We fit out harvesting machines for single wine estates. Our first customer makes sparkling wine, needs whole bunches cut unbruised and can't find enough pickers, so we want a self-driven cart with a robot arm that picks them.

1. We expect to take 20 a year, at a build cost of no more than 15,000 euros each.
2. Lanes are 1.2 m clear between the rows. The cart must stay inside that width along the row, forward and in reverse.
3. Bunches hang on both sides. Their stalks are 0.6 to 1.2 m above the ground and up to 0.7 m from the middle of the lane.
4. It finds, holds and cuts each bunch by itself. The heaviest is 1.8 kg, and a woody stalk takes 150 N at the edge.
5. It lays the bunch in a crate that we mount at the cart's rear, without turning the cart.
6. It drives at 0.9 m/s on grass and climbs 15 %.
7. One charge lasts an 8-hour shift. Our chargers are 24 V.
8. It weighs no more than 80 kg. Two people lift it onto a trailer, one end at a time.
9. It can be stopped at the cart and by radio. When it stops or loses power, neither the arm nor a held bunch may drop.
10. It works in rain, dust and juice. The cutting head is opened for washing every evening with one hand tool.
11. Every estate has its own crates, lamps and sensors, which we must be able to fix on without drilling the frame. For other crops we change the hand, so the wrist needs an ISO 9409-1-31.5-4-M5 face.
12. The maker is a small machine builder with machining, sheet-metal, welding and wood shops. Nearby firms cast, forge, mould, extrude, form, print, harden, coat and build circuit boards, and drives and electrics come from catalogues.

The designer's answer:

**Reaching both rows from the middle of the lane**

The reach comes first. I put the shoulder 925 mm above the ground, near the middle of the picking band, so the lowest and highest stalks are about equally far. I take the low one: 0.6 m up and 0.7 m out. The shoulder can stand 39 mm on the far side of the cart's middle, and the hand cuts 150 mm ahead of the wrist and 27 mm below it. The wrist must then come 589 mm out and 298 mm down, which is 660 mm from the shoulder. Two links of 300 mm fall short. Two of 375 mm give 750 mm.

A vertical slide with a telescoping arm could cover the same band. It would need 0.6 m of open guide in juice and dust, and a second long slide to reach out. Jointed links can be sealed at their shafts, so I choose those. The waist turns ±170°, which covers both rows and the crate behind.

**A cart that stays inside 1.2 m**

Four fixed driven wheels would drag their tyres sideways over the turf in every turn, and would need two more gearmotors. Two driven wheels and two castors steer by difference of speed. The castors set the swept width: each pivot is 357 mm from the middle, and the tyre reaches 170 mm from the pivot, so the cart sweeps 1,054 mm.

For 70 kg on a 15 % slope I need 102 N for the climb and allow 69 N for rolling on grass. Two wheels at 22 N m on a 165 mm radius push 267 N. At 60 rpm they run at 1.04 m/s.

The wheels stand outside the 500 mm frame for stability. With a castor swung inward, the support is still about 0.30 m from the middle: 60 kg × 9.81 × 0.30 = 177 N m, against about 34 N m from the outstretched arm. The price is twist in the rails. A quarter of 70 kg, 180 mm from the rail's middle when a castor swings outward, is 31 N m. The rail's wall is only 1.5 mm, so each cross tube is welded to a 3 mm doubler nearly as high as the rail. With 25 kg of crate over the castors the twist is 53 N m, and the joint is still to be worked out for it.

The chassis is welded steel tube, 50 × 25 mm at the sides. The deck is 18 mm plywood with 11 mm pockets underneath, which remove 1.7 litres of wood. The table is 40 mm slotted aluminium profile. Welded tube would be cheaper, but the integrator would have to drill it for every estate's crate. A bent bar across the front doubles as a lifting handle. At the rear the outriggers make the rail ends 45 mm thick and 68 mm high, too big to close a hand round, so a 20 × 40 mm tube welded between them is the handle there.

**Keeping weight off the shoulder**

The bunch alone asks 1.8 × 9.81 × 0.90 = 15.9 N m of the shoulder. With the arm's own weight I estimate 34 N m, and 14 N m at the elbow, both still to be tested. An elbow motor with its brake weighs 1.47 kg. At the elbow it would add 5.4 N m to the shoulder's load. Placed 130 mm behind the shoulder, it takes 1.9 N m off. So both motors ride in a pod on the upper arm's tail, and a belt between two side plates drives the elbow.

The cost limit decides the drives. Precision gear units on servo motors would be smaller, but steppers with encoders and toothed belts are catalogue goods that a small shop can fit. The reductions and ratings are:

- **Waist:** 4 × 4.67 = 18.7 to 1, 13 N m rated. Level on a 15 % slope it needs about 5 N m.
- **Shoulder:** 6 × 5.33 = 32 to 1, 45 N m rated.
- **Elbow:** 4.5 × 2.89 = 13 to 1, 19 N m rated.

The wrist has two small motors in the forearm's tail, each with a 6 to 1 belt to one side of a mitre differential. Together they pitch the hand; opposed, they roll it. A roll motor at the wrist would add 0.54 kg at 750 mm, or 4 N m at the shoulder. The drawback is that pitch and roll share 2 × 0.55 × 6 = 6.6 N m before losses.

The arm's side plates, column and base are aluminium 6061. The shoulder and elbow shafts are C45 steel, bored 16 mm and 12 mm for cables. One crossed roller bearing carries the waist. A slip ring above it keeps the leads from twisting there; at the shoulder and elbow they twist freely inside the shafts.

**Holding the bunch before cutting it**

A powered gripper lets go when the supply fails. Here a spring closes a finger on the stalk ahead of the blade, and the blade pushes the finger open again on its way back. I estimate at least 56 N at the stalk. A 1.8 kg bunch then needs a friction coefficient of 17.7 / (2 × 56) = 0.16, and the jaws are ribbed.

A 150 N cut, 24 mm from the pivot, is 3.6 N m. A servo turns a 12 mm crank whose roller runs in the blade's tail, at worst 53 mm from the pivot. That gives 4.4 to 1, so the servo needs 0.82 N m before friction against 1.1 N m rated. Friction may raise it to about 2 N m, which only the 3.4 N m peak covers. At the edge's end, 40 mm out, it would be 3.3 N m, almost a stall: this needs a stronger servo, or a stop that keeps stalks nearer the pivot.

**Stopping without dropping**

Every arm motor has a spring brake. The shoulder's 2 N m becomes 64 N m at the joint, the elbow's 26 N m. The stop button and the radio receiver open a contactor and a brake relay together, so the brakes close whatever the software does. The battery and the control box hang under the deck.

**Making twenty a year**

Twenty sets don't pay for injection moulds. The arm's large covers are vacuum formed in 2 mm ASA, with 3° or more of draft on their straight sides. The arm's side plates are laser-cut, and their bearing seats and fitted holes are machined. The hand's housing has pockets for cameras, servo and plug, so it is printed in nylon powder. Belts, bearings, wheels and boxes are bought, and so are the electrics apart from four circuit boards.

The chassis is welded and coated first, then come wheels, deck, table and supply. Waist and upper arm are built on the bench. The forearm follows with its covers, then the upper arm's covers, and the hand last. The upper arm's cover on the column's side is parted along the link. Once the opposite cover is off and the screws behind it are out, the halves slide off sideways and bare the belts on that side with the arm in place.

**Check against the brief**

1. Volume: met, since no process needs injection moulds. Cost: not costed; belts, steppers, formed covers and catalogue parts serve it, but the parts list must be priced before release.
2. Lane: the width is met along the row, 1,054 mm with the castors swinging. That leaves 73 mm a side for steering, and the cart can't turn round between the rows. Keeping to the lane by itself is not met, since the cart can't see it.
3. Reach: met; with the hand level it is 774 mm at the low limit, where the shoulder stands at its 100° stop, and 798 mm at the high one, on the worse side.
4. Payload: the rated torques cover the estimated loads of shoulder and elbow; to be tested. At the wrist the bunch takes 2.6 of 4 N m, and the hand's weight is still to be added. Cutting 150 N at 24 mm relies on the servo's peak torque; to be tested. So is finding bunches with the stereo cameras.
5. Crate: met; at 0.8 m height the hand reaches 0.8 m behind the cart's middle, and the deck ends at 0.48 m. Whether bunches arrive unbruised is to be tested.
6. Speed: met, 1.04 m/s. Slope: met for torque; with a full crate of up to 25 kg it needs 232 N of the 267 N; grip on wet grass is to be tested.
7. Shift: 24 V × 40 Ah is 960 Wh, or 120 W on average; the cart's own draw must be added up, then tested. Battery and charging socket are 24 V, but the buyer has yet to say whether the chargers suit LiFePO4 cells.
8. Mass: estimated at 60 to 69 kg, to be weighed. The front bar takes half of it at about 27 MPa, and the rear tube at about 24 MPa; the steel yields at 235 MPa.
9. Stops: met, by the button and by radio. The receiver alone would leave only the button, so it is bought with its hand transmitter, which whoever minds the cart carries. The brakes of shoulder and elbow hold about 1.9 times the estimated loads, and the wrist's 2.8 times the bunch alone; to be tested, as is the jaws' grip in a sudden stop.
10. Washing: met, two screws and one key free the hood. Sealing is to be tested.
11. Fixings: met, with nuts that tilt into the slots, since the slots' ends are closed. Wrist face: met, four M5 threads on a 31.5 mm circle.

Two weaknesses reach beyond the list. The cart itself can't see the lane or people in it, since the only cameras are on the hand. Before release it needs person detection at both ends that stops cart and arm before they reach anyone in the lane, and a sensor that finds the rows; until both are fitted and proven, it must not drive itself between the vines, nor move its arm with anyone in reach. The model still lacks both the person detection and the row sensor. To be worked out are a detector that is rated to protect people outdoors, its range from the stopping distance, its place at each end clear of arm and crate, and how the row sensor steers the cart within 73 mm a side. Both draw on the 15,000 euros and the battery. Neither sees through the leaves, so nobody may work at the two rows beside the cart, from either side, while the arm picks. The wheel gearboxes hang about 40 mm above the ground, so stones must be cleared and ruts filled before it drives a lane, since it can't steer round what it doesn't see. Whether the estates can keep people and stones away is still to be asked; if stones remain, the gearboxes must sit higher.

design.py (build123d, millimetres) builds the pieces and their assembly, and ends with product, the parts list, where each made piece names the folder of its shop programs. Its other words: bodies: what moves as one, the first standing still; joins: how the copies of a body hold; joints: a tree, each at 0 in the pose drawn; loops: pins that close a linkage; couples: gears, screws, belts and cables; followers: pushed along until they touch; rolls: how it runs on the floor; springs: their two ends; cables: drawn only; order: each copy with the way it comes from, and how far; show: about six seconds of the product at work; along: threaded on before the wire is fixed; yearly: how many are made in a year; spec: the ratings, loads, sizes and flows of such a product; drives: what moves each axis; tools: tool points with their payload. Part 1 of 6:

FILE: design.py
"""Vineyard grape-picking robot: a five-axis belt-driven stepper arm on a two-wheel-drive cart."""
import functools
import math

from build123d import *


# ---- Pose, in degrees
BASE_YAW, WAIST_POSE, SHOULDER_POSE, ELBOW_POSE, CASTOR_POSE = -18, 5, 6.5, 104.5, 35
WAIST_RANGE, SHOULDER_RANGE, ELBOW_RANGE, PITCH_RANGE, ROLL_RANGE = 170, 100, 120, 100, 180

# ---- Chassis and deck
CART_W, DECK_Z, DECK_T, DECK_END = 500, 300, 18, 480
TUBE, TUBE_H, TUBE_WALL, TUBE_R = 25, 50, 1.5, 3
RAIL_NEAR, RAIL_FAR, DROP_L = -390, 555, 160
INNER_W = CART_W - 2 * TUBE
DOUBLER = (40, 44, 3)  # spreads a cross tube's moment over the whole height of the rail's wall: long, high, thick
CROSS_TUBE_L = INNER_W - 2 * DOUBLER[2]
DECK_NOTCH, DECK_NOTCH_X = (56, 7, 6.5), -128  # in the front edge, and round each doubler: long, deep, corners
DECK_POCKETS, DECK_POCKET_DEPTH, DECK_POCKET_R, DECK_RIB = {-330: (180, 80), -156: (150, 156), 70: (180, 220)}, 11, 12, 30  # pairs underneath, at y: wide, long
SLEEVE_D, HEAD_HOLE = 14, 14  # crush sleeves where bolts cross the tubes; the way in for a screw's head
MEMBER_Y, MEMBER_Z, MEMBER_H, MEMBER_T, MEMBER_LEG = -455, 235, 54, 3, 77
REAR_BAR, REAR_BAR_Y = (20, 40), 544  # the rear handle: thick, high; it stands clear of the outriggers' screws
OUTRIGGER_Y, OUTRIGGER_W, OUTRIGGER_TOP, OUTRIGGER_L, OUTRIGGER_H, OUTRIGGER_T, OUTRIGGER_LEG, OUTRIGGER_R = 505, 100, 300, 162, 68, 15, 20, 5
OUTRIGGER_BOLTS = [(OUTRIGGER_Y + side * 20, 268) for side in (-1, 1)]  # y, z
OUTRIGGER_POCKET, OUTRIGGER_POCKET_X = (122, 44, 10, 11), 94  # under the shelf, between the castor's bolts: length, width, depth, corners

# ---- Wheels
AXLE_Y, TYRE_D, TYRE_W, LUG_H, LUGS, RIM_D, WHEEL_OUT, AXLE_D, HUB_L = -385, 330, 100, 12, 14, 152, 100, 20, 60
AXLE_Z = TYRE_D / 2
CAN_AT, CAN_D, CAN_L, CAP_L = (80, -67), 98, 77, 15  # the motor can, from the axle
GEARBOX_GAP, GEARBOX_T, GEARBOX_BOSS = 12, 28, (13, 22)  # the bosses of the case's screws: across, high
GEARBOX_BOLTS = [(-365, 162), (-362, 228), (-300, 275)]  # y, z
CASTOR_OUT, CASTOR_D, CASTOR_W, CASTOR_RIM, CASTOR_TRAIL, CASTOR_HOLES = 107, 220, 65, 130, 60, (80, 60)
CASTOR_H, CASTOR_PLATE, FORK_HALF = OUTRIGGER_TOP - OUTRIGGER_T, (100, 85, 4), 38

# ---- Table of slotted profile
FRAME_L, PROFILE, POST_L, TOP_T = 560, 40, 265, 10
SLOT, SLOT_LIP, CORE_D = 8.2, 4.5, 6.8
TOP_Z = DECK_Z + POST_L + TOP_T
POST_X, POST_Y = (CART_W - PROFILE) / 2, (FRAME_L - PROFILE) / 2
LONG_RAIL_L, CROSS_RAIL_L = FRAME_L - 2 * PROFILE, CART_W - 2 * PROFILE
CROSS_TUBE_Y = (-POST_Y, POST_Y, DECK_END - 30)
FIXING_PITCH = 150
FRAME_BOLTS = [(x * FIXING_PITCH, y * POST_Y) for y in (-1, 1) for x in (-1, 1)]
SIDE_FIXINGS = [(x * POST_X, y * FIXING_PITCH) for x in (-1, 1) for y in (-1, 1)]
LOOM_HOLE, LOOM_HOLE_D = (190, -215), 30
STOP_AT, STOP_LUGS, STOP_BOX = (70, 230), 88, (68, 53)  # the stop button at the table's rear edge, out of the cart's way
STOP_WAY, STOP_WAY_D = (STOP_AT[0], STOP_AT[1] - 15), 9  # its lead goes down through the table's top

# ---- Battery and control box under the deck
UNDER_Z = DECK_Z - DECK_T
BATTERY, BATTERY_Y, BATTERY_PLUG = (300, 150, 125), 360, (105, 56, 14)
TRAY_T, TRAY_R, TRAY_FLANGE, TRAY_LIP, TRAY_PLAY = 2, 2, 28, 20, 2.5
TRAY_WINDOW, TRAY_WINDOW_PITCH = (120, 110, 10), 145
BATTERY_PAD, PAD_SQUEEZE = (200, 40, 4), 0.3
TRAY_HALF, TRAY_H = BATTERY[0] / 2 + TRAY_PLAY + TRAY_T, BATTERY[2] + TRAY_T + (1 - PAD_SQUEEZE) * BATTERY_PAD[2]
TRAY_SCREWS = [(side * (TRAY_HALF + 15), y) for side in (-1, 1) for y in (-50, 50)]
BOX, BOX_Y, BOX_WALL, BOX_LID, BOX_BOSS = (340, 240, 100), 70, 3, 12, 10
BOX_LUGS = [(x * 150, y * (BOX[1] / 2 + 9)) for x in (-1, 1) for y in (-1, 1)]
LID_SCREWS = [(x * (BOX[0] / 2 - 8), y * (BOX[1] / 2 - 8)) for x in (-1, 1) for y in (-1, 1)]
PANEL, PANEL_T = (310, 208), 3
PANEL_WINDOWS = [((-98, -50), (76, 56)), ((26, -54), (70, 70)), ((48, 55), (62, 48))]  # let the air at the board, the computer and the wheel driver
PANEL_SCREWS = [(x * 147, y * 96) for x in (-1, 1) for y in (-1, 1)]
GLAND_Z = 72
GLANDS = [(-75, 1), (45, 1), (92, 1), (130, 1), (118, -1), (92, -1)]  # along the box, and which long wall; the first three take several leads
ARM_INSERT, WHEEL_INSERT = ((6, -2.3, 0), (3.2, 3.5, 0)), ((3.6, -2.8, 1.7), (3.6, 2.8, 1.7), (4.5, 0, -3))  # the holes of their seals: lead, across, down
PANEL_NUTS, ENTRY_PITCH, ENTRY_PLAY, ENTRY_FLAT = {16: (19, 3), 20: (24, 3), 25: (32, 4)}, 1.5, 0.2, 1  # by thread: across flats, thick
ISOLATOR_AT, INLET_AT, VENT_AT = (-30, 62), (-60, 62), (55, 46)  # on the short walls: across, down
VENT, VENT_SQUARE, VENT_HOLE, FAN_H, OUTLET_H = 76, 64, 58, 30, 14
MODULES = {  # length, width, height, place and turn on the panel
    "Wheel driver": (90, 65, 24, (48, 55, 0)),
    "Vision computer": (100, 88, 35, (26, -54, 0)),
    "Contactor": (76, 36, 42, (125, 45, 90)),
    "Radio stop": (70, 40, 25, (-118, 45, 90)),
    "Converter": (62, 30, 20, (-25, 55, 90)),
    "Main fuse": (66, 20, 22, (118, -50, 90)),
    "Branch fuses": (72, 28, 22, (55, 6, 0)),
    "Return bar": (66, 16, 22, (92, -50, 90)),
    "Arm terminals": (60, 20, 22, (-75, 45, 90)),
    "Brake relay": (66, 18, 30, (-52, 50, 90)),
    "Brake chopper": (56, 28, 22, (-11, 6, 0)),
    "Braking resistor": (72, 21, 22, (142, -50, 90)),
}
MODULE_EAR, MODULE_FOOT = 8, 3
BOARD_T, BOARD_POST, BOARD_HOLE = 1.6, 6, 3.2
MOTION_BOARD, MOTION_BOARD_AT, JOINT_BOARD, BOARD_INSET = (100, 76), (-98, -50), (76, 52), 4
MOTION_PLUGS = {"supply": (45, -21), "usb": (47, 0), "wheels": (34, 31), "contactor": (16, -31), "bus": (8, 31), "fan": (-43, 16)}
JOINT_PLUGS = {"in": (-16, -21.2), "out": (16, -21.2), "motor 1": (-33.5, -7), "motor 2": (33.5, -7), "encoder 1": (-34.5, 9.5), "encoder 2": (34.5, 9.5),
               "home 1": (-23, 23), "home 2": (23, 23), "tool": (-6.5, 23), "camera": (10.5, 23)}

# ---- Toothed belts: pitch, land under the pitch line, tooth height, back over the land, tooth width at root and tip
GT5, GT3, HTD3 = (5, 0.57, 1.93, 1.88, 3.2, 1.6), (3, 0.38, 1.14, 1.27, 1.9, 1.0), (3, 0.38, 1.17, 1.22, 1.8, 1.0)  # round teeth, drawn with straight flanks
MOTOR_TEETH, SHOULDER_MOTOR_TEETH, FIRST_BELT_W, ARM_BELT_W = 16, 18, 9, 15  # the first belts that carry the arm's weight are the wide ones
WAIST_TEETH, SHOULDER_TEETH, ELBOW_TEETH, WRIST_TEETH = (64, 18, 84), (108, 18, 96), (72, 18, 52), (12, 72)
WAIST_BELT_W, SHOULDER_BELT_W, ELBOW_BELT_W = 15, 25, 15
COUNTER_D, COUNTER_KEY = 12, (4, 4, 20, 2.5)  # the key's width, height, length, depth in the shaft

# ---- Bearings: bore, outside, width, lip across, lip thick, proud of the seat
SHOULDER_BEARING, ELBOW_BEARING = (30, 55, 13, 60.7, 1.1, 3.2), (20, 42, 12, 46.3, 1.1, 3.2)
COUNTER_BEARING, WRIST_BEARING, ROLL_BEARING = (12, 28, 8, 30.2, 2, 2), (12, 21, 5, 23, 1.1, 1.1), (10, 19, 5, 0, 0, 5)
YOKE_BEARING = (8, 16, 5, 18, 1.1, 1.1)
RING_BORE, RING_D, RING_H, RING_TRACK, RING_INNER_PCD, RING_OUTER_PCD, RING_SINK = 35, 95, 15, 66, 45, 83, 4.4
LEAD, TIGHT = 0.5, 0.01  # lead-in chamfer of seats, spigots and shaft ends; an M7 bearing seat under its size

# ---- Motors: side, hole square, pilot across, pilot high, shaft, shaft length, from its axis to the flat
NEMA23, NEMA17 = (56.4, 47.14, 38.1, 1.6, 8, 21, 3.5), (42, 31, 22, 2, 5, 24, 2)
WAIST_MOTOR_L, ARM_MOTOR_L, WRIST_MOTOR_L, MOTOR_FLANGE, ENCODER_D, ENCODER_L = 51, 82, 48, 5, 30, 5
WAIST_BRAKE, ARM_BRAKE, WRIST_BRAKE = (56, 14.5), (56, 19), (48, 14)  # spring brakes: across, long
ARM_SHAFT_L, ARM_FLATS, SET_ANGLES = 33, (3, 9), (0, 90)  # the shoulder's and elbow's motors have long shafts, with two short flats for the set screws

# ---- Arm base and turntable; heights from the table's top
ARM_X, ARM_Y = -16, -60  # the arm stands back from the row, and toward the drive wheels
BASE_R, BASE_H, BASE_ROOM_R, BASE_FLOOR, BASE_PCD, FLANGE_T = 125, 20, 106, 5, 230, 5
PAD_R, PAD_Z, PILOT_R, PILOT_Z, CABLE_BORE = (36, 63), 7, 50, 11, 30
PORT_D, PORT_PITCH, PORT_Z, PORT_ANGLES = 12, 1.5, 11.5, [264 + 9.3 * k for k in range(-2, 3)]
DRAIN_D, DRAIN_Z, DRAIN_ANGLE = 4, 6.5, 150
SOCKET_D, SOCKET_WAY, PINION_WINDOW = 20, (-37, -36), 38  # the arm's socket, M20 x 1.5; its plug's direction and height; the way in for the waist pinion
LOBE_X, LOBE_HALF, LOBE_R = -168, 62, 30
LEDGE, LEDGE_ANGLE, LEDGE_Z = (26, 8, 4.5), 222, 11  # the notch in the base's edge, left of the ports: wide, deep, corners
WAIST_PULLEY_PCD, WAIST_PULLEY_SEAT, PINION_SINK = 114, 10, (17, 10.5)  # the recess for the pinion's end washer: across, height of the washer's seat
DISC_R, DISC_Z, DISC_T, HUB_D, SPIGOT_L = 116, 39, 8, 56, 3
DISC_TOP = DISC_Z + DISC_T
HUB_BORE, HUB_SPIGOT = 22, 28
SLIP_RING, SLIP_FLANGE, SLIP_PCD, SLIP_POST, SLIP_STEM = (22, 48), (44, 2.5), 35, 6, (12, 12)  # a capsule slip ring's case, flange and rotor stem: across, long
SLIP_Z, SOCKET_TOP, COUPLING_D, COUPLING_GRIP = DISC_TOP + SLIP_POST, 9, 16, 10  # a hose ties the stem to the back of the base's socket
WAIST_MOTOR_AT, WAIST_COUNTER_AT = (72, 10), (85.9, 55)  # radius, angle
WAIST_FIRST_Z, WAIST_SECOND_Z = 31.5, 15  # middles of the belts
PINION_PLAY = 0.4  # the waist pinion's end play: its washer seats on the shaft's end, and leaves the bearings unloaded
CARTRIDGE_D, CARTRIDGE_L, CARTRIDGE_FLANGE, CARTRIDGE_FLANGE_T, CARTRIDGE_PCD = 36, 34, 58, 5, 47
CARTRIDGE_TRAVEL = 6  # it slides square to the first belt, and so tightens only the second
FLOAT_PLAY, FLOAT_HOLE = 1.2, 5.1  # the waist motor slides on its M4 screws to tighten the first belt
BLOCK_ANGLE, BLOCK_T, BLOCK_HOLE, BLOCK_ARC, BLOCK_NOSE = 135, 10, 4.2, (35, 45.4, 60), (52, 7.5)  # the waist's stop block: radii and span of its foot, reach and width of its nose
STOP_PIN, STOP_PIN_R, STOP_PIN_Z, STOP_BUSH, STOP_BUSH_Z = (10, 45), 51, 23.5, (24, 30), 37  # the pin that meets it, sprung in a rubber bush
COVER_POSTS = [(92, angle) for angle in (120, 185, 322)]
DISC_BOARD_AT, SENSOR_WAY, SENSOR_POST = (-50, 46), (-66, 82), 6
DISC_WINDOWS = {(-66, -9): 40, (-84, -45): 26, (2, 86): 36, (40, -80): 36}

# ---- Formed covers
WALL, DRAFT = 2, 3
COVER_Z, SKIRT_R, SKIRT_H, SKIRT_DRAFT, LID_R, LID_H, COVER_EDGE_R = 30, 124, 62, 7, 118, 79, 5
BOSS_H, BOSS_R, BOSS_HALF, BOSS_BACK, BOSS_DRAFT = 130, 123, 44, -33, 20
GUSSET, GUSSET_AT, GUSSET_TOP, GUSSET_WAY, GUSSET_SLOPE, GUSSET_EDGE_R = (100, 50), (-98, -43), (-62, -22, 124), 200, 44, 4  # the rib that falls from the boss to the lid's left edge
HUMP, HUMP_H, HUMP_EDGE_R = (68, 74, 18), 12, 4  # the raised pad on the lid, over the waist motor
POD_TOP, POD_BOTTOM, POD_HALF_TOP, POD_HALF_BOTTOM, POD_ARCH_R, POD_CORNER_R, POD_EDGE_R = 102, -184, 105, 100, 85, 42, 20
SLIM_HALF, SLIM_EDGE_R, HEAD_R, FLARE_R = 45, 13, 55, 300
POD_DEPTH, SLIM_DEPTH = 83, 33  # to each side of the seam
LOOP_R, LOOP_DEPTH, LOOP_L, LOOP_EDGE_R = 32, 62, 70, 22  # room for the cable loop behind the elbow
FORE_TAIL, FORE_BOX_FRONT, FORE_BOX_H, FORE_H, FORE_JOG, FORE_EDGE_R, FORE_CORNER_R = -184, -84, 74, 42, (-37, 14), 14, 20
FORE_REAR_HALF, FORE_HALF = 57, 46
NOSE_R, NOSE_HALF, NOSE_DOME, WRIST_SLOT, WRIST_SLOT_BACK, WRIST_SLOT_R = 47, 42, 60, 44, 32, 7
LIP_H, LIP_LAP, LIP_PLAY = 9, 4, 0.7
SEAM_GAP, SEAL_WEB, SEAL_FLANGE = 0.5, 1.2, (8, 1)  # each shell stands back from a seam, and squeezes the web of a T-section seal; its flange: wide, thick
VENT_D, POD_VENTS, FORE_DRAINS = 5, [(x, 14) for x in (-48, -32, -16, 16, 32, 48)], (-160, -108, 125, 325)  # in the undersides

# ---- Column
SHOULDER_X, SHOULDER_Z, COLUMN_W, COLUMN_TOP = -23, 350, 78, 393
COLUMN_FACE, COLUMN_D, COLUMN_WALL, COLUMN_BACK, COLUMN_FOOT, COLUMN_POCKET_R = -82, 42.5, 6, 12, 20, 9
COLUMN_COVER_T, COLUMN_COVER_LOW = 1.5, 150
COLUMN_REAR = COLUMN_FACE + COLUMN_COVER_T + COLUMN_D
COLUMN_SCREWS = [(side * (COLUMN_W - COLUMN_WALL) / 2, z - SHOULDER_Z) for z in (229, 329) for side in (-1, 1)]
COLUMN_WINDOW, COLUMN_WINDOW_Z = (36, 34), 87
FOOT_SCREWS, FOOT_DOWELS = [(x, depth) for x in (-26, 26) for depth in (13, 32)], [(-10, 21), (10, 21)]  # across, from the back
FOOT_PIN, DIAMOND = (6, 16), (1.8, 4.8, 0.02)  # a round dowel and a diamond pin: across, long; the diamond's lands, its width between them, its shank's interference
SHOULDER_PCD, SHOULDER_SPIGOT, SHOULDER_LAND = 48, 36, 62

# ---- Upper arm: x across, y along the link, z along the axes toward the column
UPPER_L, PLATE_IN, PLATE_T = 375, 13, 8
PLATE_OUT, COLUMN_GAP = PLATE_IN + PLATE_T, 3
COLUMN_N = POD_DEPTH + COLUMN_GAP
PLATE_SIDE, PLATE_HEAD_R = [(31, -177), (31, -97), (88, -97), (88, -66), (52, 25), (39, 55), (39, 98), (33, 112), (33, UPPER_L)], 40
PLATE_WINDOW = (208, 66, 36)  # middle, length, width
PLATE_SPACERS, SPACER_D, SPACER_SPIGOT = [(0, -166), (-56, -42), (56, -42), (0, 160), (0, 296)], 14, 7
SHOULDER_COUNTER, ELBOW_COUNTER, ARM_MOTOR_AT = (0, -99.5), (0, -136), (-63, -130.5)
MOTOR_N, BRACKET_T, BRACKET_EARS, FIRST_N = 46, 5, [(4, 42), (-18, 42), (39, -39.5)], 64
YOKE_SPAN, YOKE_ANGLE, YOKE_LEG, YOKE_BOSS, YOKE_T, YOKE_LEAD, YOKE_SINK = 51, 108, 12, 22, 4, 0.3, (7.5, 7.5)  # it stands astride the first belt's runs; its counterbores: across, deep
YOKE_H = ARM_SHAFT_L - BRACKET_T
SHOULDER_BELT_N = 38.5
SHOULDER_ROLLER, ELBOW_ROLLER, ROLLER_STAND = (28, 27), (22, 18), 4  # across, long
SHOULDER_TENSION, ELBOW_TENSION, ROLLER_SLOT = ((42.5, -84.5), 5, -39), ((16.5, -76), 9, 0), 8  # a roller's place, travel and direction; the long elbow belt has one in each run
NEAR_POD_POST, NEAR_LINK_POSTS = (66, -72), [(16, 120), (16, 276)]  # bonded inside each half of the near shell, whose face has no screws
FAR_POD_POSTS, FAR_LINK_POSTS = [(-58, -22), (58, -22)], [(0, 132), (0, 258)]
POD_BOARD_AT, POD_BOARD_POST = (0, 68), 20
STOP_ARM_RING, SHIM_T = 7, 1
SHOULDER_STOP, ELBOW_STOP, PITCH_STOP = (46, 20, 8, 25), (32, 16, 5, 16), (21, 10, 4, 9)  # a stop arm's radius, width and thickness; across its shaft's flats
SHOULDER_BUFFER, ELBOW_BUFFER, PITCH_BUFFER = (20, 14, 8, PLATE_T), (14, 9, 6, PLATE_T), (10, 6, 4, 5)  # across, high, the stud's thread and length
SENSOR = (23, 8, 7.4, 16)  # length, width, height, screw behind the nose
ARM_SENSOR_POST = 3  # lifts the shoulder's and the elbow's sensor level with the stop arms
BEARING_N = PLATE_OUT + SHOULDER_BEARING[5]
SHOULDER_KEY, ELBOW_KEY, WHEEL_KEY = (8, 7, 22, 4), (6, 4, 18, 2.5), (6, 6, 40, 3.5)
SHOULDER_BORE, ELBOW_BORE, ELBOW_LAND, ELBOW_PCD, ELBOW_SPIGOT = 16, 12, 48, 34, 20

# ---- Forearm: x along the link, y up, z along the axes away from the upper arm
FORE_L, CHEEK_IN, CHEEK_T, CHEEK_HALF = 375, 32, 5, 28
FORE_N = SLIM_DEPTH + 2 * COLUMN_GAP + FORE_REAR_HALF
CHEEK_OUT = CHEEK_IN + CHEEK_T
CHEEK_WINDOWS = [(65, 44, 30), (151, 96, 30), (251, 48, 30)]
WRIST_MOTOR_AT, WRIST_MOTOR_N, WRIST_BELT_N, TENSION_SLOT = (-137.7, 32), 16, 24, 3
BULKHEADS, BULKHEAD_T, BULKHEAD_ARM, BULKHEAD_POST, BULKHEAD_PITCH, BULKHEAD_HOLE = (-60, 215, 288), 8, 20, 30, 11, 16
TIE_X, TIE_Y, TIE_D, TIE_FLAT, FORE_BOARD_AT, FORE_BOARD_POST = (36, 94), 20, 12, (5, 14), (-10, 0), 18  # a tie's flat: from its axis, long
MAGNET, MAGNET_AT = (5, 3), (-29, 0)
MITRE_M, MITRE_TEETH, MITRE_FACE, MITRE_FRONT, MITRE_BACK, MITRE_HUB, MITRE_END = 1.5, 24, 8, 13, 21.5, 26, 30.5
PIVOT_D, BUSH_D, BUSH_L, BUSH_FLANGE, HEAD_D, HEAD_HALF, SPINDLE_BORE = 12, 16, 19.9, (20, 2), 26, 10.9, 7
GUARD_R, GUARD_HALF, GUARD_HOLE, GUARD_WEB, GUARD_SLOT, GUARD_FOOT, GUARD_SCREWS = 43, 18.5, 41, 11, 7.5, 3, [(0, -9.5), (0, 9.5)]  # the drum over the gears
GUARD_MOUTH = 24  # where the tool's bore breaks through the drum's sides, they are opened to this width and end in blunt lips
ROLL_BEARING_X, SPINDLE_THREAD_END, SPINDLE_END, SPINDLE_PITCH = 39, 43, 49.5, 0.75  # the thread runs on under the bearing, so that the nut clamps it
SPINDLE_EDGE, BUSH_LEAD = 0.1, 0.4  # the spindle's shoulder is the abutment of a sealed 6800 and its edge is only broken; the bush's own chamfer leads it on
NUT_D, NUT_NOSE, NUT_SLOT = 18, (13, 0.7), (3, 2)  # the spindle's round nut; its nose: across, long; the four slots in its face: wide, deep
FLANGE_X, FLANGE_D, FLANGE_NECK, FLANGE_PCD, FLANGE_RECESS, FLANGE_PIN = 56, 40, 35, 31.5, 20, (5, 6)  # ISO 9409-1-31.5-4-M5, with its 5 H7 pin hole

# ---- End piece: x along the tool from the wrist axis, y across, z up
CREASE, TIP_X, BACK_T, BACK_TOP = -24, 136, 8, 33
BACK_FACE = FLANGE_X + BACK_T
HOOD_SIDE = [(BACK_FACE + 0.3, CREASE), (TIP_X, CREASE), (TIP_X, -14), (123, 26), (BACK_FACE + 0.3, 23)]
CHIN_SIDE = [(FLANGE_X, CREASE), (FLANGE_X, -48), (61, -68), (74, -68), (92, -57), (134, -44), (TIP_X, CREASE)]
END_HALF, END_SLOPE, LEAD_HOLE, INSERT, PRINT_PLAY = 36, 13, 14, (4, 4), 0.4  # a brass M3 insert: across, long
HOOD_SCREWS, HOOD_SCREW_Z, HOOD_PEGS, PEG = [(104, -25.3), (104, 25.3)], -44.5, [(72, -30.5), (72, 30.5)], (4, 4)
CAMERAS, CAMERA_FRONT, CAMERA_D, CAMERA_L = [(-18.5, 11), (18.5, 11)], 128, 14, 22  # y, z of the stereo pair
TOOL_PORT_AT, TOOL_PORT_SIZE, PORT_NOSE, PORT_EAR, SHELF_H = (86, -18.5, 3), (14, 10, 7), (10, 6, 3), (6, 2), 10  # the blind-mate connector's joint face, and each half
USB_HUB_AT, USB_HUB, LEAD_WAY_Y = (118, -20.5, -9), (14, 5, 14), 23
SERVO, SERVO_NOSE, SERVO_EARS, SERVO_EAR_Z, SERVO_HOLES = (40, 20, 38), 10, (54, 2.5), 10, (48, 10)  # standard servo case

# ---- Cutter, about its pivot, with z = 0 between the blades. The beak is 17 high and stands out of the end piece
CUTTER_X, BLADE_T, BLADE_GAP, BLADE_BEVEL, BEAK, STALK_R = 126, 2.8, 0.05, 25, (12, 40), 24  # the edges run from and to; where the stalk is cut
BLADE_HUB_R, BLADE_EDGE, COUNTER_EDGE, BLADE_BORE, COUNTER_BORE = 11, 1.3, 0.3, 10, 7
BLADE_OPEN, FINGER_OPEN, TAIL_W = 31, 25, 14
CRANK_AT, CRANK_R, CRANK_Z, CRANK_T, SERVO_Z, FOLLOWER = 41, 12, 1.9, 5, 8.4, (8, 5)  # the crank's roller drives a slot in the blade's tail
CRANK_OPEN = math.degrees(math.acos(CRANK_R / CRANK_AT))  # at both ends of the stroke the crank stands square to the slot, at dead centre
CRANK_RANGE, BLADE_RANGE, TAIL_ANGLE = 360 - 2 * CRANK_OPEN, 180 - 2 * CRANK_OPEN, 90 + CRANK_OPEN + BLADE_OPEN
BRIDGE, BRIDGE_X, BRIDGE_SCREWS, JAW_SCREWS = (20, 66, 3), -4, [(-4, -28), (-4, 28)], [(-8.5, 17.5), (2, 17.5)]
PIN_D, PIN_FLANGE, PIN_FOOT, PIN_THREAD, PIN_LEAD = 6, (18, 2), -18.5, 8, 0.3
JAW_Z, JAW_ROOT, VEE, RIB, FINGER_HUB_R = (-14.3, -3.3), 0.5, (8, 1.2), (1, 1.1, 2.8), 8.5  # vee: pitch, depth; rib: proud, thick, pitch
POST_R, POST_ANGLE, POST_D, POST_BOSS = 17, 262, 6, 9  # the finger's post, which the blade pushes back and the spring forward
GRIP_SPRING, SPRING_Y = (1.6, 11, 18, 66, 38), -15.5  # wire, outside, coils, free and fitted length
SPRING_GUIDE = (3.6, 2.4, 27)  # the peg inside it, which tapers as the spring swings: radius at root and tip, length
CUTTER_ROOM, TAIL_ROOM, BEAK_WINDOW, CHIN_DRAINS = (-64.5, 6.5, 22), (-36, 25.5), (-19.5, 17), (-60, -46, -32, -18)

# ---- Screws: pitch, cap head, button head across and high, key, clearance hole
THREADS = {3: (0.5, 5.5, 5.7, 1.65, 2.5, 3.4), 4: (0.7, 7, 7.6, 2.2, 3, 4.5), 5: (0.8, 8.5, 9.5, 2.75, 4, 5.5),
           6: (1, 10, 10.5, 3.3, 5, 6.6), 8: (1.25, 13, 14, 4.4, 6, 9)}
CLEAR = {d: row[5] for d, row in THREADS.items()}
M3_DEPTH, M4_DEPTH, M6_DEPTH, ELBOW_THREAD, SPACER_THREAD, TOOL_THREAD = 8, 9, 14, 13, 16, 10  # blind threads
SINK = 2.24  # a countersunk head across, in diameters
LOW, HIGH = (Align.CENTER, Align.CENTER, Align.MIN), (Align.CENTER, Align.CENTER, Align.MAX)


def polar(radius, angle):
    return radius * math.cos(math.radians(angle)), radius * math.sin(math.radians(angle))


def ring_of(pcd, count, start=0):
    return [polar(pcd / 2, start + 360 * k / count) for k in range(count)]


def moved(points, by):
    return [(x + by[0], y + by[1]) for x, y in points]


def turned_by(points, angle):
    c, s = polar(1, angle)
    return [(x * c - y * s, x * s + y * c) for x, y in points]


def corners(length, width):
    return [(x * length / 2, y * width / 2) for x in (-1, 1) for y in (-1, 1)]


def board_holes(size, at=(0, 0)):
    return moved(corners(size[0] - 2 * BOARD_INSET, size[1] - 2 * BOARD_INSET), at)


def stop_places(stop, buffer, toward, swing):
    """Where the two buffers stand that a stop arm meets when it has swung from its middle direction."""
    beside = math.degrees(math.asin((buffer[0] + stop[1]) / 2 / stop[0]))
    return [polar(stop[0], toward + side * (swing + beside)) for side in (-1, 1)]


# ---- Places that follow from the sizes
BASE_BOLTS, FLANGE_SCREWS = ring_of(BASE_PCD, 6, -6), ring_of(BASE_PCD, 3, 90)
RING_SCREWS, HUB_SCREWS, WAIST_PULLEY_SCREWS = ring_of(RING_OUTER_PCD, 8, BLOCK_ANGLE - 22.5), ring_of(RING_INNER_PCD, 8), ring_of(WAIST_PULLEY_PCD, 6, 15)
WAIST_MOTOR, WAIST_COUNTER = polar(*WAIST_MOTOR_AT), polar(*WAIST_COUNTER_AT)
WAIST_MOTOR_SCREWS = moved(turned_by(corners(NEMA23[1], NEMA23[1]), WAIST_MOTOR_AT[1]), WAIST_MOTOR)
CARTRIDGE_WAY = math.degrees(math.atan2(WAIST_COUNTER[1] - WAIST_MOTOR[1], WAIST_COUNTER[0] - WAIST_MOTOR[0])) - 90
CARTRIDGE_SCREWS, PINION_WINDOW_AT = ring_of(CARTRIDGE_PCD, 2, 90), polar(WAIST_COUNTER_AT[0], WAIST_COUNTER_AT[1] + WAIST_POSE)
WAIST_STOP, WAIST_SENSOR = polar(STOP_PIN_R, BLOCK_ANGLE + 180), polar(BLOCK_NOSE[0] + 2 + SENSOR[3], BLOCK_ANGLE)
FOOT_SCREWS_AT, FOOT_DOWELS_AT = ([(SHOULDER_X + x, COLUMN_REAR - depth) for x, depth in row] for row in (FOOT_SCREWS, FOOT_DOWELS))
SHOULDER_SCREWS, ELBOW_SCREWS, TOOL_SCREWS = ring_of(SHOULDER_PCD, 6), ring_of(ELBOW_PCD, 4, 45), ring_of(FLANGE_PCD, 4, 45)
BRACKET_POSTS = moved(BRACKET_EARS, ARM_MOTOR_AT)
SHOULDER_BUFFERS = stop_places(SHOULDER_STOP, SHOULDER_BUFFER, 90, SHOULDER_RANGE)
ELBOW_BUFFERS = moved(stop_places(ELBOW_STOP, ELBOW_BUFFER, -90, ELBOW_RANGE), (0, UPPER_L))
PITCH_BUFFERS = moved(stop_places(PITCH_STOP, PITCH_BUFFER, 0, PITCH_RANGE), (FORE_L, 0))
NEAR_POSTS = [(side * x, y) for side in (1, -1) for x, y in [NEAR_POD_POST] + NEAR_LINK_POSTS]
SHOULDER_SENSOR, ELBOW_SENSOR = (0, SHOULDER_STOP[0] + 6 + SENSOR[3]), (0, UPPER_L - ELBOW_STOP[0] - 6 - SENSOR[3])
WRIST_SENSOR = (FORE_L - 37 - SENSOR[3], 0)
WRIST_MOTOR_SCREWS = moved(corners(NEMA17[1], NEMA17[1]), WRIST_MOTOR_AT)
YOKE_SCREWS, SLIP_SCREWS = ring_of(YOKE_SPAN, 2, YOKE_ANGLE), ring_of(SLIP_PCD, 4, 22.5)
ELBOW_ROLLERS = [(side * ELBOW_TENSION[0][0], ELBOW_TENSION[0][1]) for side in (1, -1)]
TIES, FORE_SHELL_SCREWS = [(x, side * TIE_Y) for x in TIE_X for side in (-1, 1)], BULKHEADS + TIE_X
FORE_BOARD_SCREWS = board_holes(JOINT_BOARD, FORE_BOARD_AT)
BULKHEAD_SCREWS = [(x, side * BULKHEAD_PITCH / 2) for x in BULKHEADS for side in (-1, 1)]
TOP_PLATE_BOLTS = moved(turned_by(BASE_BOLTS, BASE_YAW), (ARM_X, ARM_Y))
MODULE_SCREWS = [p for length, _, _, (x, y, turn) in MODULES.values() for p in moved(ring_of(length - MODULE_EAR, 2, turn), (x, y))]
TRAY_BOLTS, DECK_PILOTS, STOP_SCREWS = moved(TRAY_SCREWS, (0, BATTERY_Y)), moved(BOX_LUGS, (0, BOX_Y)), moved(ring_of(STOP_LUGS, 2), STOP_AT)
FLANGE_PIN_AT = polar(FLANGE_PCD / 2, 0)

# ---- Turned pieces: where each starts on its axis, then each diameter and where it ends
WAIST_HUB = (PAD_Z + RING_H - SPIGOT_L, [(RING_BORE - 0.02, PAD_Z + RING_H), (HUB_D, DISC_Z), (HUB_SPIGOT - 0.02, DISC_Z + SPIGOT_L)])
CARTRIDGE = (0, [(CARTRIDGE_D, DISC_T), (CARTRIDGE_FLANGE, DISC_T + CARTRIDGE_FLANGE_T), (CARTRIDGE_D, CARTRIDGE_L)])
COUNTER_N = PLATE_OUT + COUNTER_BEARING[5]
WAIST_COUNTERSHAFT = (PINION_SINK[1], [(COUNTER_D, DISC_Z + CARTRIDGE_L + COUNTER_BEARING[5]), (16, DISC_Z + CARTRIDGE_L + 5)])
SHOULDER_COUNTERSHAFT = (-FIRST_N - 8, [(COUNTER_D, -COUNTER_N - 3), (16, -COUNTER_N), (COUNTER_D, 52)])
ELBOW_COUNTERSHAFT = (-COUNTER_N, [(COUNTER_D, FIRST_N + 8)])
WAIST_KEYS, SHOULDER_KEYS, ELBOW_KEYS = [24], [6 - FIRST_N, SHOULDER_BELT_N], [0, FIRST_N - 6]
SHOULDER_SHAFT = (-42, [(SHOULDER_BEARING[0], 52), (40, COLUMN_N - 14), (SHOULDER_LAND, COLUMN_N), (SHOULDER_SPIGOT - 0.02, COLUMN_N + 8)])
ELBOW_FACE = FORE_N - CHEEK_OUT
ELBOW_SHAFT = (-38, [(ELBOW_BEARING[0], BEARING_N), (26, BEARING_N + 1), (ELBOW_LAND, ELBOW_FACE), (ELBOW_SPIGOT - 0.02, ELBOW_FACE + 4)])
STOP_ARM_N = -BEARING_N - SHIM_T
SHOULDER_THREAD_END, ELBOW_THREAD_END = (STOP_ARM_N - stop[2] + 1.5 for stop in (SHOULDER_STOP, ELBOW_STOP))  # the arms sit on the plain shaft
PITCH_ARM_N = CHEEK_OUT + 0.5
SHOULDER_SLEEVE, SLEEVE_BORE = (36, 2 * (BEARING_N - SHOULDER_BEARING[2])), SHOULDER_BEARING[0] + 0.2  # across (the abutment of a sealed 6006), long
PLATE_SPACER = (-PLATE_IN - 7, [(SPACER_SPIGOT - 0.02, -PLATE_IN), (SPACER_D, PLATE_IN), (SPACER_SPIGOT - 0.02, PLATE_IN + 7)])
CROSS_SHAFT = (-36, [(PIVOT_D, -10.5), (PIVOT_D + 0.03, 10.5), (PIVOT_D, PITCH_ARM_N + PITCH_STOP[2] - 0.2)])
BLADE_Z = -BLADE_T - BLADE_GAP
CUTTER_PIN = (PIN_FOOT, [(PIN_D, BLADE_Z - PIN_FLANGE[1]), (PIN_FLANGE[0], BLADE_Z), (BLADE_BORE - 0.04, 0), (COUNTER_BORE - 0.02, BLADE_T - 0.2)])
ROLL_SPINDLE = (-HEAD_HALF, [(HEAD_D, HEAD_HALF), (PIVOT_D, ROLL_BEARING_X, SPINDLE_EDGE), (ROLL_BEARING[0], SPINDLE_END)])
NUT_X = ROLL_BEARING_X + ROLL_BEARING[2]
SPINDLE_NUT = (NUT_X, [(NUT_NOSE[0], NUT_X + NUT_NOSE[1]), (NUT_D, SPINDLE_END)])
FOREARM_TIE = (-CHEEK_IN, [(TIE_D, CHEEK_IN)])
TOOL_FLANGE = (MITRE_BACK, [(FLANGE_NECK, 40), (FLANGE_D, FLANGE_X)])
TOOL_FLANGE_BORE = [(MITRE_HUB, MITRE_END), (16.5, ROLL_BEARING_X), (ROLL_BEARING[1] - TIGHT, ROLL_BEARING_X + ROLL_BEARING[2] + 0.5), (FLANGE_RECESS, FLANGE_X)]
SET_SCREW_Z = (MITRE_BACK + MITRE_END) / 2


# ======== Features that many pieces share

def holes(points, d, top, depth=None):
    """Holes down from the face at top; right through without a depth."""
    with Locations(*[(x, y, top) for x, y in points]):
        Cylinder(d / 2, depth or 400, align=HIGH, mode=Mode.SUBTRACT)


def sunk_holes(points, d, top):
    """Clearance holes for ISO 10642 screws."""
    with Locations(*[(x, y, top) for x, y in points]):
        CounterSinkHole(CLEAR[d] / 2, SINK * d / 2, counter_sink_angle=90)


def seats(points, d, top):
    """Bored through, with a lead-in."""
    with Locations(*[(x, y, top) for x, y in points]):
        CounterSinkHole(d / 2, d / 2 + LEAD, counter_sink_angle=90)


def blind_threads(places, d, depth):
    """Tapped holes along -z of each place, drilled three pitches deeper."""
    pitch = THREADS[d][0]
    with Locations(*places):
        Cylinder(d / 2, depth, align=HIGH, mode=Mode.SUBTRACT)
        Cylinder(round(d - pitch, 1) / 2, depth + 3 * pitch, align=HIGH, mode=Mode.SUBTRACT)


def dowel_holes(places, depth, d=6):
    """Reamed H7 along -z of each place, drilled a little deeper."""
    with Locations(*places):
        Cylinder(d / 2, depth, align=HIGH, mode=Mode.SUBTRACT)
        Cylinder(d / 2 - 0.1, depth + 0.6, align=HIGH, mode=Mode.SUBTRACT)


def facing(point, normal):
    return Plane(point, z_dir=normal).location


def contour(start, steps, inside=False):
    """The (radius, z) line of a stepped shaft or bore, its edges broken by the lead-in; a step's third size is a smaller break for the edge at its end."""
    line, way = [], LEAD if inside else -LEAD
    for k, (d, end, *smaller) in enumerate(steps):
        edge = min([LEAD, *smaller])
        before, after = (steps[j][0] if 0 <= j < len(steps) else 1000 * inside for j in (k - 1, k + 1))
        line += [(d / 2 + way, start), (d / 2, start + LEAD)] if (before - d) * way > 0.5 else [(d / 2, start)]
        line += [(d / 2, end - edge), (d / 2 + math.copysign(edge, way), end)] if (after - d) * way > 0.5 and end - start > 3 * LEAD else [(d / 2, end)]
        start = end
    return line


def lathe_section(shape, bore=None):
    """Half the section of a turned piece; bore is a diameter or a list of steps."""
    start, steps = shape
    bore = [(bore, steps[-1][1])] if isinstance(bore, (int, float)) else bore
    inner = contour(start, bore, inside=True) if bore else [(0, start), (0, steps[-1][1])]
    with BuildSketch(Plane.XZ) as section:
        Polygon(*contour(start, steps), *inner[::-1], align=None)
    return section.sketch


def flat(at, z0, z1):
    """A milled flat on the +x side of a shaft."""
    with Locations((at, 0, (z0 + z1) / 2)):
        Box(20, 40, z1 - z0, align=(Align.MIN, Align.CENTER, Align.CENTER), mode=Mode.SUBTRACT)


def two_flats(across, z0, z1):
    with Locations((0, 0, (z0 + z1) / 2)), GridLocations(across + 20, 0, 2, 1):
        Box(20, 40, z1 - z0, mode=Mode.SUBTRACT)


def keyway_outline(d, key, z):
    with BuildSketch(Plane.YZ.offset(d / 2 - key[3])) as slot:
        with Locations((0, z)):
            SlotOverall(key[2], key[0], rotation=90)
    return slot.sketch


def pad(outline, height, edge, grow=0, foot=0, draft=DRAFT):
    """A drafted block on an outline, its top edge rounded. grow moves every face outward; foot carries it on below the rim."""
    with BuildPart() as block:
        with BuildSketch(Plane.XY.offset(-foot)):
            add(outline)
            if grow or foot:
                offset(amount=grow / math.cos(math.radians(draft)) + foot * math.tan(math.radians(draft)))
        extrude(amount=foot + height + grow, taper=draft)
        if edge:
            fillet(block.faces().sort_by(Axis.Z)[-1].edges(), edge + grow)
    return block.part


# ======== Cart

def mitred_tube(length, sleeves):
    with BuildPart() as tube:
        with BuildSketch(Plane.YZ):
            RectangleRounded(TUBE, TUBE_H, TUBE_R)
            RectangleRounded(TUBE - 2 * TUBE_WALL, TUBE_H - 2 * TUBE_WALL, TUBE_R - TUBE_WALL, mode=Mode.SUBTRACT)
        extrude(amount=length)
        split(bisect_by=Plane((TUBE_H / 2, 0, 0), z_dir=(1, 0, 1)))
        with Locations(*[facing((x, 0, z), (0, 1, 0)) for x, z in sleeves]):
            Cylinder(SLEEVE_D / 2, TUBE_H, mode=Mode.SUBTRACT)
    return tube.part


RAIL_SLEEVES = [(y - RAIL_NEAR, z - DECK_Z + TUBE_H / 2) for y, z in GEARBOX_BOLTS[2:] + OUTRIGGER_BOLTS]
DROP_SLEEVES = [(DECK_Z - z, RAIL_NEAR + TUBE_H / 2 - y) for y, z in GEARBOX_BOLTS[:2]]


def make_side_rail():
    return mitred_tube(RAIL_FAR - RAIL_NEAR, RAIL_SLEEVES)


def make_drop_tube():
    return mitred_tube(DROP_L, DROP_SLEEVES)


def make_cross_tube():
    with BuildPart() as tube:
        with BuildSketch(Plane.YZ):
            RectangleRounded(TUBE, TUBE, TUBE_R)
            RectangleRounded(TUBE - 2 * TUBE_WALL, TUBE - 2 * TUBE_WALL, TUBE_R - TUBE_WALL, mode=Mode.SUBTRACT)
        extrude(amount=CROSS_TUBE_L / 2, both=True)
        holes(ring_of(2 * FIXING_PITCH, 2), CLEAR[6], TUBE)
        holes(ring_of(2 * FIXING_PITCH, 2), HEAD_HOLE, 0)  # the screw's head and the key pass the lower wall
    return tube.part


def make_rail_doubler():
    """Welded all round to the rail's inner wall, close to its corners; a cross tube is welded to it."""
    with BuildPart() as plate:
        with BuildSketch():
            RectangleRounded(*DOUBLER[:2], TUBE_R)
        extrude(amount=DOUBLER[2])
    return plate.part


def make_crush_sleeve():
    with BuildPart() as sleeve:
        Cylinder(SLEEVE_D / 2, TUBE)
        Hole(CLEAR[8] / 2)
    return sleeve.part


def make_rear_bar():
    """The rear lifting handle, welded between the rails' ends; it is nearly as high as their walls."""
    with BuildPart() as bar:
        with BuildSketch(Plane.YZ):
            RectangleRounded(*REAR_BAR, TUBE_R)
            RectangleRounded(REAR_BAR[0] - 2 * TUBE_WALL, REAR_BAR[1] - 2 * TUBE_WALL, TUBE_R - TUBE_WALL, mode=Mode.SUBTRACT)
        extrude(amount=INNER_W / 2, both=True)
    return bar.part


def make_cross_member():
    with BuildPart() as member:
        with BuildSketch():
            with Locations((0, MEMBER_LEG)):
                RectangleRounded(INNER_W, 2 * MEMBER_LEG, 2 * MEMBER_T)
                RectangleRounded(INNER_W - 2 * MEMBER_T, 2 * MEMBER_LEG - 2 * MEMBER_T, MEMBER_T, mode=Mode.SUBTRACT)
            split(bisect_by=Plane.XZ.offset(-MEMBER_LEG))
        extrude(amount=MEMBER_H / 2, both=True)
    return member.part


DECK_SIZE, DECK_MIDDLE, BOARD_R, PILOT = (INNER_W - 2, DECK_END - RAIL_NEAR), (0, (RAIL_NEAR + DECK_END) / 2), 3, (2.8, 15)
DECK_POCKETS_AT = [((side * (DECK_RIB + size[0]) / 2, y), size) for y, size in DECK_POCKETS.items() for side in (-1, 1)]


def deck_outline():
    length, depth, r = DECK_NOTCH
    with BuildSketch() as outline:
        with Locations(DECK_MIDDLE):
            RectangleRounded(*DECK_SIZE, BOARD_R)
        with Locations((DECK_NOTCH_X, RAIL_NEAR)):
            RectangleRounded(length, 2 * depth, r, mode=Mode.SUBTRACT)
        for y, run in zip(CROSS_TUBE_Y, (length, length, 2 * length)):  # the rear pair runs out at the deck's end
            with Locations((0, y + (run - length) / 2)), GridLocations(DECK_SIZE[0], 0, 2, 1):
                RectangleRounded(2 * depth, run, r, mode=Mode.SUBTRACT)
    return outline.sketch


def make_deck():
    with BuildPart() as deck:
        extrude(deck_outline(), amount=DECK_T)
        with BuildSketch():
            for at, size in DECK_POCKETS_AT:
                with Locations(at):
                    RectangleRounded(*size, DECK_POCKET_R)
        extrude(amount=DECK_POCKET_DEPTH, mode=Mode.SUBTRACT)
        holes(FRAME_BOLTS, CLEAR[6], DECK_T)
        sunk_holes(TRAY_BOLTS, 6, DECK_T)
        holes([LOOM_HOLE], LOOM_HOLE_D, DECK_T)
        holes(DECK_PILOTS, PILOT[0], PILOT[1], PILOT[1])
    return deck.part


def outrigger_section():
    with BuildSketch() as section:
        Polygon((0, 0), (0, -OUTRIGGER_H), (OUTRIGGER_LEG, -OUTRIGGER_H), (OUTRIGGER_LEG, -OUTRIGGER_T),
                (OUTRIGGER_L, -OUTRIGGER_T), (OUTRIGGER_L, 0), align=None)
        fillet(section.vertices().sort_by_distance((OUTRIGGER_LEG, -OUTRIGGER_T))[0], OUTRIGGER_R)
    return section.sketch


def make_outrigger():
    with BuildPart() as bracket:
        with BuildSketch(Plane.XZ):
            add(outrigger_section())
        extrude(amount=OUTRIGGER_W / 2, both=True)
        with BuildSketch(Plane.XY.offset(-OUTRIGGER_T)):
            with Locations((OUTRIGGER_POCKET_X, 0)):
                RectangleRounded(*OUTRIGGER_POCKET[:2], OUTRIGGER_POCKET[3])
        extrude(amount=OUTRIGGER_POCKET[2], mode=Mode.SUBTRACT)
        holes(moved(corners(*CASTOR_HOLES), (CASTOR_OUT, 0)), 8, 0)  # M8
        with Locations(*[facing((0, y - OUTRIGGER_Y, z - OUTRIGGER_TOP), (-1, 0, 0)) for y, z in OUTRIGGER_BOLTS]):
            Cylinder(4, OUTRIGGER_LEG + 6, align=HIGH, mode=Mode.SUBTRACT)  # M8
    return bracket.part

@functools.cache
def profile_section():
    """Light 40 x 40 profile, slot 8, with an M8 core."""
    face = PROFILE / 2
    side = [(SLOT / 2, face + 1), (SLOT / 2, face - SLOT_LIP), (6, face - SLOT_LIP), (6, face - 1.8), (10, face - 1.8), (10, 11.3), (4.7, 6)]
    with BuildSketch() as section:
        RectangleRounded(PROFILE, PROFILE, 3)
        with PolarLocations(0, 4):
            Polygon(*side[::-1], *[(-x, y) for x, y in side], align=None, mode=Mode.SUBTRACT)
        with GridLocations(30, 30, 2, 2):
            RectangleRounded(6.4, 6.4, 1.2, mode=Mode.SUBTRACT)
        Circle(CORE_D / 2, mode=Mode.SUBTRACT)
    return section.sketch


POST_KEY_HOLES, POST_KEY_D, RAIL_THREAD = (PROFILE / 2, POST_L - PROFILE / 2), 6, 20


def make_post():
    with BuildPart() as post:
        extrude(profile_section(), amount=POST_L)
        with Locations(*[facing((0, 0, z), way) for z in POST_KEY_HOLES for way in ((1, 0, 0), (0, 1, 0))]):
            Cylinder(POST_KEY_D / 2, PROFILE, mode=Mode.SUBTRACT)  # the key reaches the rails' screws
    return post.part


def frame_rail(length):
    with BuildPart() as rail:
        extrude(profile_section(), amount=length / 2, both=True)
        holes([(0, 0)], 8, length / 2, RAIL_THREAD)
        holes([(0, 0)], 8, RAIL_THREAD - length / 2, RAIL_THREAD)
    return rail.part


def make_long_rail():
    return frame_rail(LONG_RAIL_L)


def make_cross_rail():
    return frame_rail(CROSS_RAIL_L)


def make_top_plate():
    with BuildPart() as plate:
        with BuildSketch():
            RectangleRounded(CART_W, FRAME_L, BOARD_R)
        extrude(amount=TOP_T)
        sunk_holes(FRAME_BOLTS + SIDE_FIXINGS, 6, TOP_T)
        holes(TOP_PLATE_BOLTS, CLEAR[8], TOP_T)
        holes([(ARM_X, ARM_Y)], CABLE_BORE, TOP_T)
        holes([STOP_WAY], STOP_WAY_D, TOP_T)
        holes(STOP_SCREWS, 6, TOP_T)  # M6
    return plate.part


TRAY_SIDE, TRAY_LIP_W = BATTERY[1] / 2 + TRAY_PLAY + TRAY_T, 200


def tray_windows():
    with BuildSketch() as windows:
        with GridLocations(TRAY_WINDOW_PITCH, 0, 2, 1):
            RectangleRounded(*TRAY_WINDOW)
    return windows.sketch


def make_battery_tray():
    t, r = TRAY_T, TRAY_R
    with BuildPart() as tray:
        with BuildSketch(Plane.XZ) as hat:
            Polygon((0, 0), (TRAY_HALF, 0), (TRAY_HALF, TRAY_H - t), (TRAY_HALF + TRAY_FLANGE, TRAY_H - t), (TRAY_HALF + TRAY_FLANGE, TRAY_H),
                    (TRAY_HALF - t, TRAY_H), (TRAY_HALF - t, t), (0, t), align=None)
            for corner, radius in (((TRAY_HALF, 0), r + t), ((TRAY_HALF - t, t), r), ((TRAY_HALF, TRAY_H - t), r), ((TRAY_HALF - t, TRAY_H), r + t)):
                fillet(hat.vertices().sort_by_distance(corner)[0], radius)
            mirror(about=Plane.YZ)
        extrude(amount=TRAY_SIDE - r - t, both=True)
        with BuildSketch(Plane.YZ):
            with Locations((0, TRAY_LIP)):
                RectangleRounded(2 * TRAY_SIDE, 2 * TRAY_LIP, r + t)
                RectangleRounded(2 * (TRAY_SIDE - t), 2 * (TRAY_LIP - t), r, mode=Mode.SUBTRACT)
            split(bisect_by=Plane.XZ.offset(-TRAY_LIP))
        extrude(amount=TRAY_LIP_W / 2, both=True)
        extrude(tray_windows(), amount=t, mode=Mode.SUBTRACT)
        holes(TRAY_SCREWS, CLEAR[6], TRAY_H)
    return tray.part


def make_battery_pad():
    """Drawn free: the tray squeezes it between battery and deck."""
    with BuildPart() as foam:
        Box(*BATTERY_PAD, align=LOW)
    return foam.part


PANEL_THREADS = MODULE_SCREWS + board_holes(MOTION_BOARD, MOTION_BOARD_AT)


def make_control_panel():
    with BuildPart() as panel:
        with BuildSketch():
            RectangleRounded(*PANEL, 4)
            for at, size in PANEL_WINDOWS:
                with Locations(at):
                    RectangleRounded(*size, 6, mode=Mode.SUBTRACT)
        extrude(amount=PANEL_T)
        holes(PANEL_SCREWS, CLEAR[4], PANEL_T)
        holes(PANEL_THREADS, 3, PANEL_T)
    return panel.part


def bare_board(size):
    with BuildPart() as board:
        Box(*size, BOARD_T, align=LOW)
        holes(board_holes(size), BOARD_HOLE, BOARD_T)
    return board.part


def make_motion_board():
    return bare_board(MOTION_BOARD)


def make_joint_board():
    return bare_board(JOINT_BOARD)


# ======== Arm base, turntable and column

def ledge_outline():
    with BuildSketch() as outline:
        with Locations(polar(BASE_R + LEDGE[1], LEDGE_ANGLE)):
            RectangleRounded(4 * LEDGE[1], LEDGE[0], LEDGE[2], rotation=LEDGE_ANGLE)
    return outline.sketch


def make_base():
    with BuildPart() as base:
        with BuildSketch(Plane.XZ):
            Polygon((SOCKET_D / 2, 0), (BASE_R, 0), (BASE_R, BASE_H), (BASE_ROOM_R, BASE_H), (BASE_ROOM_R, BASE_FLOOR), (PAD_R[1], BASE_FLOOR),
                    (PAD_R[1], PAD_Z), (PILOT_R, PAD_Z), (PILOT_R, PILOT_Z), (RING_D / 2 + LEAD, PILOT_Z), (RING_D / 2, PILOT_Z - LEAD), (RING_D / 2, PAD_Z),
                    (PAD_R[0], PAD_Z), (PAD_R[0], BASE_FLOOR), (SOCKET_D / 2, BASE_FLOOR), align=None)
        revolve(axis=Axis.Z)
        with BuildSketch(Plane.XY.offset(LEDGE_Z)):
            add(ledge_outline())
        extrude(amount=BASE_H, mode=Mode.SUBTRACT)
        holes([PINION_WINDOW_AT], PINION_WINDOW, BASE_FLOOR)
        holes(BASE_BOLTS, 8, BASE_H)
        holes(RING_SCREWS + WAIST_PULLEY_SCREWS, 4, PAD_Z)
        blind_threads([(x, y, BASE_H) for x, y in FLANGE_SCREWS], 4, M4_DEPTH)
        with Locations(*[facing((*polar(BASE_R, angle), PORT_Z), polar(1, angle)) for angle in PORT_ANGLES]):
            Cylinder(PORT_D / 2, 2 * (BASE_R - BASE_ROOM_R + 3), mode=Mode.SUBTRACT)  # M12 x 1.5
        with Locations(facing((*polar(BASE_R, DRAIN_ANGLE), DRAIN_Z), polar(1, DRAIN_ANGLE))):
            Cylinder(DRAIN_D / 2, 2 * (BASE_R - BASE_ROOM_R + 3), mode=Mode.SUBTRACT)
    return base.part


def make_base_flange():
    """The lobe's front flank runs on a tangent from its corner to the circle."""
    corner = Vector(LOBE_X + LOBE_R, LOBE_R - LOBE_HALF)
    flank = Vector(corner).normalized().rotate(Axis.Z, math.degrees(math.acos((BASE_R - LOBE_R) / corner.length)))
    with BuildPart() as flange:
        with BuildSketch() as plan:
            Circle(BASE_R)
            with Locations((LOBE_X / 2, 0)):
                RectangleRounded(-LOBE_X, 2 * LOBE_HALF, LOBE_R)
            fillet(plan.vertices().filter_by(lambda v: abs(math.hypot(v.X, v.Y) - BASE_R) < 0.01 and v.X < 0 < v.Y), 40)
            Polygon((0, 0), corner, corner + LOBE_R * flank, BASE_R * flank, align=None)
            add(ledge_outline(), mode=Mode.SUBTRACT)
            Circle(BASE_ROOM_R, mode=Mode.SUBTRACT)
        extrude(amount=FLANGE_T)
        sunk_holes(FLANGE_SCREWS, 4, FLANGE_T)
    return flange.part


def make_waist_hub():
    with BuildPart() as hub:
        revolve(lathe_section(WAIST_HUB, HUB_BORE), Axis.Z)
        holes(HUB_SCREWS, CLEAR[4], DISC_TOP)
    return hub.part
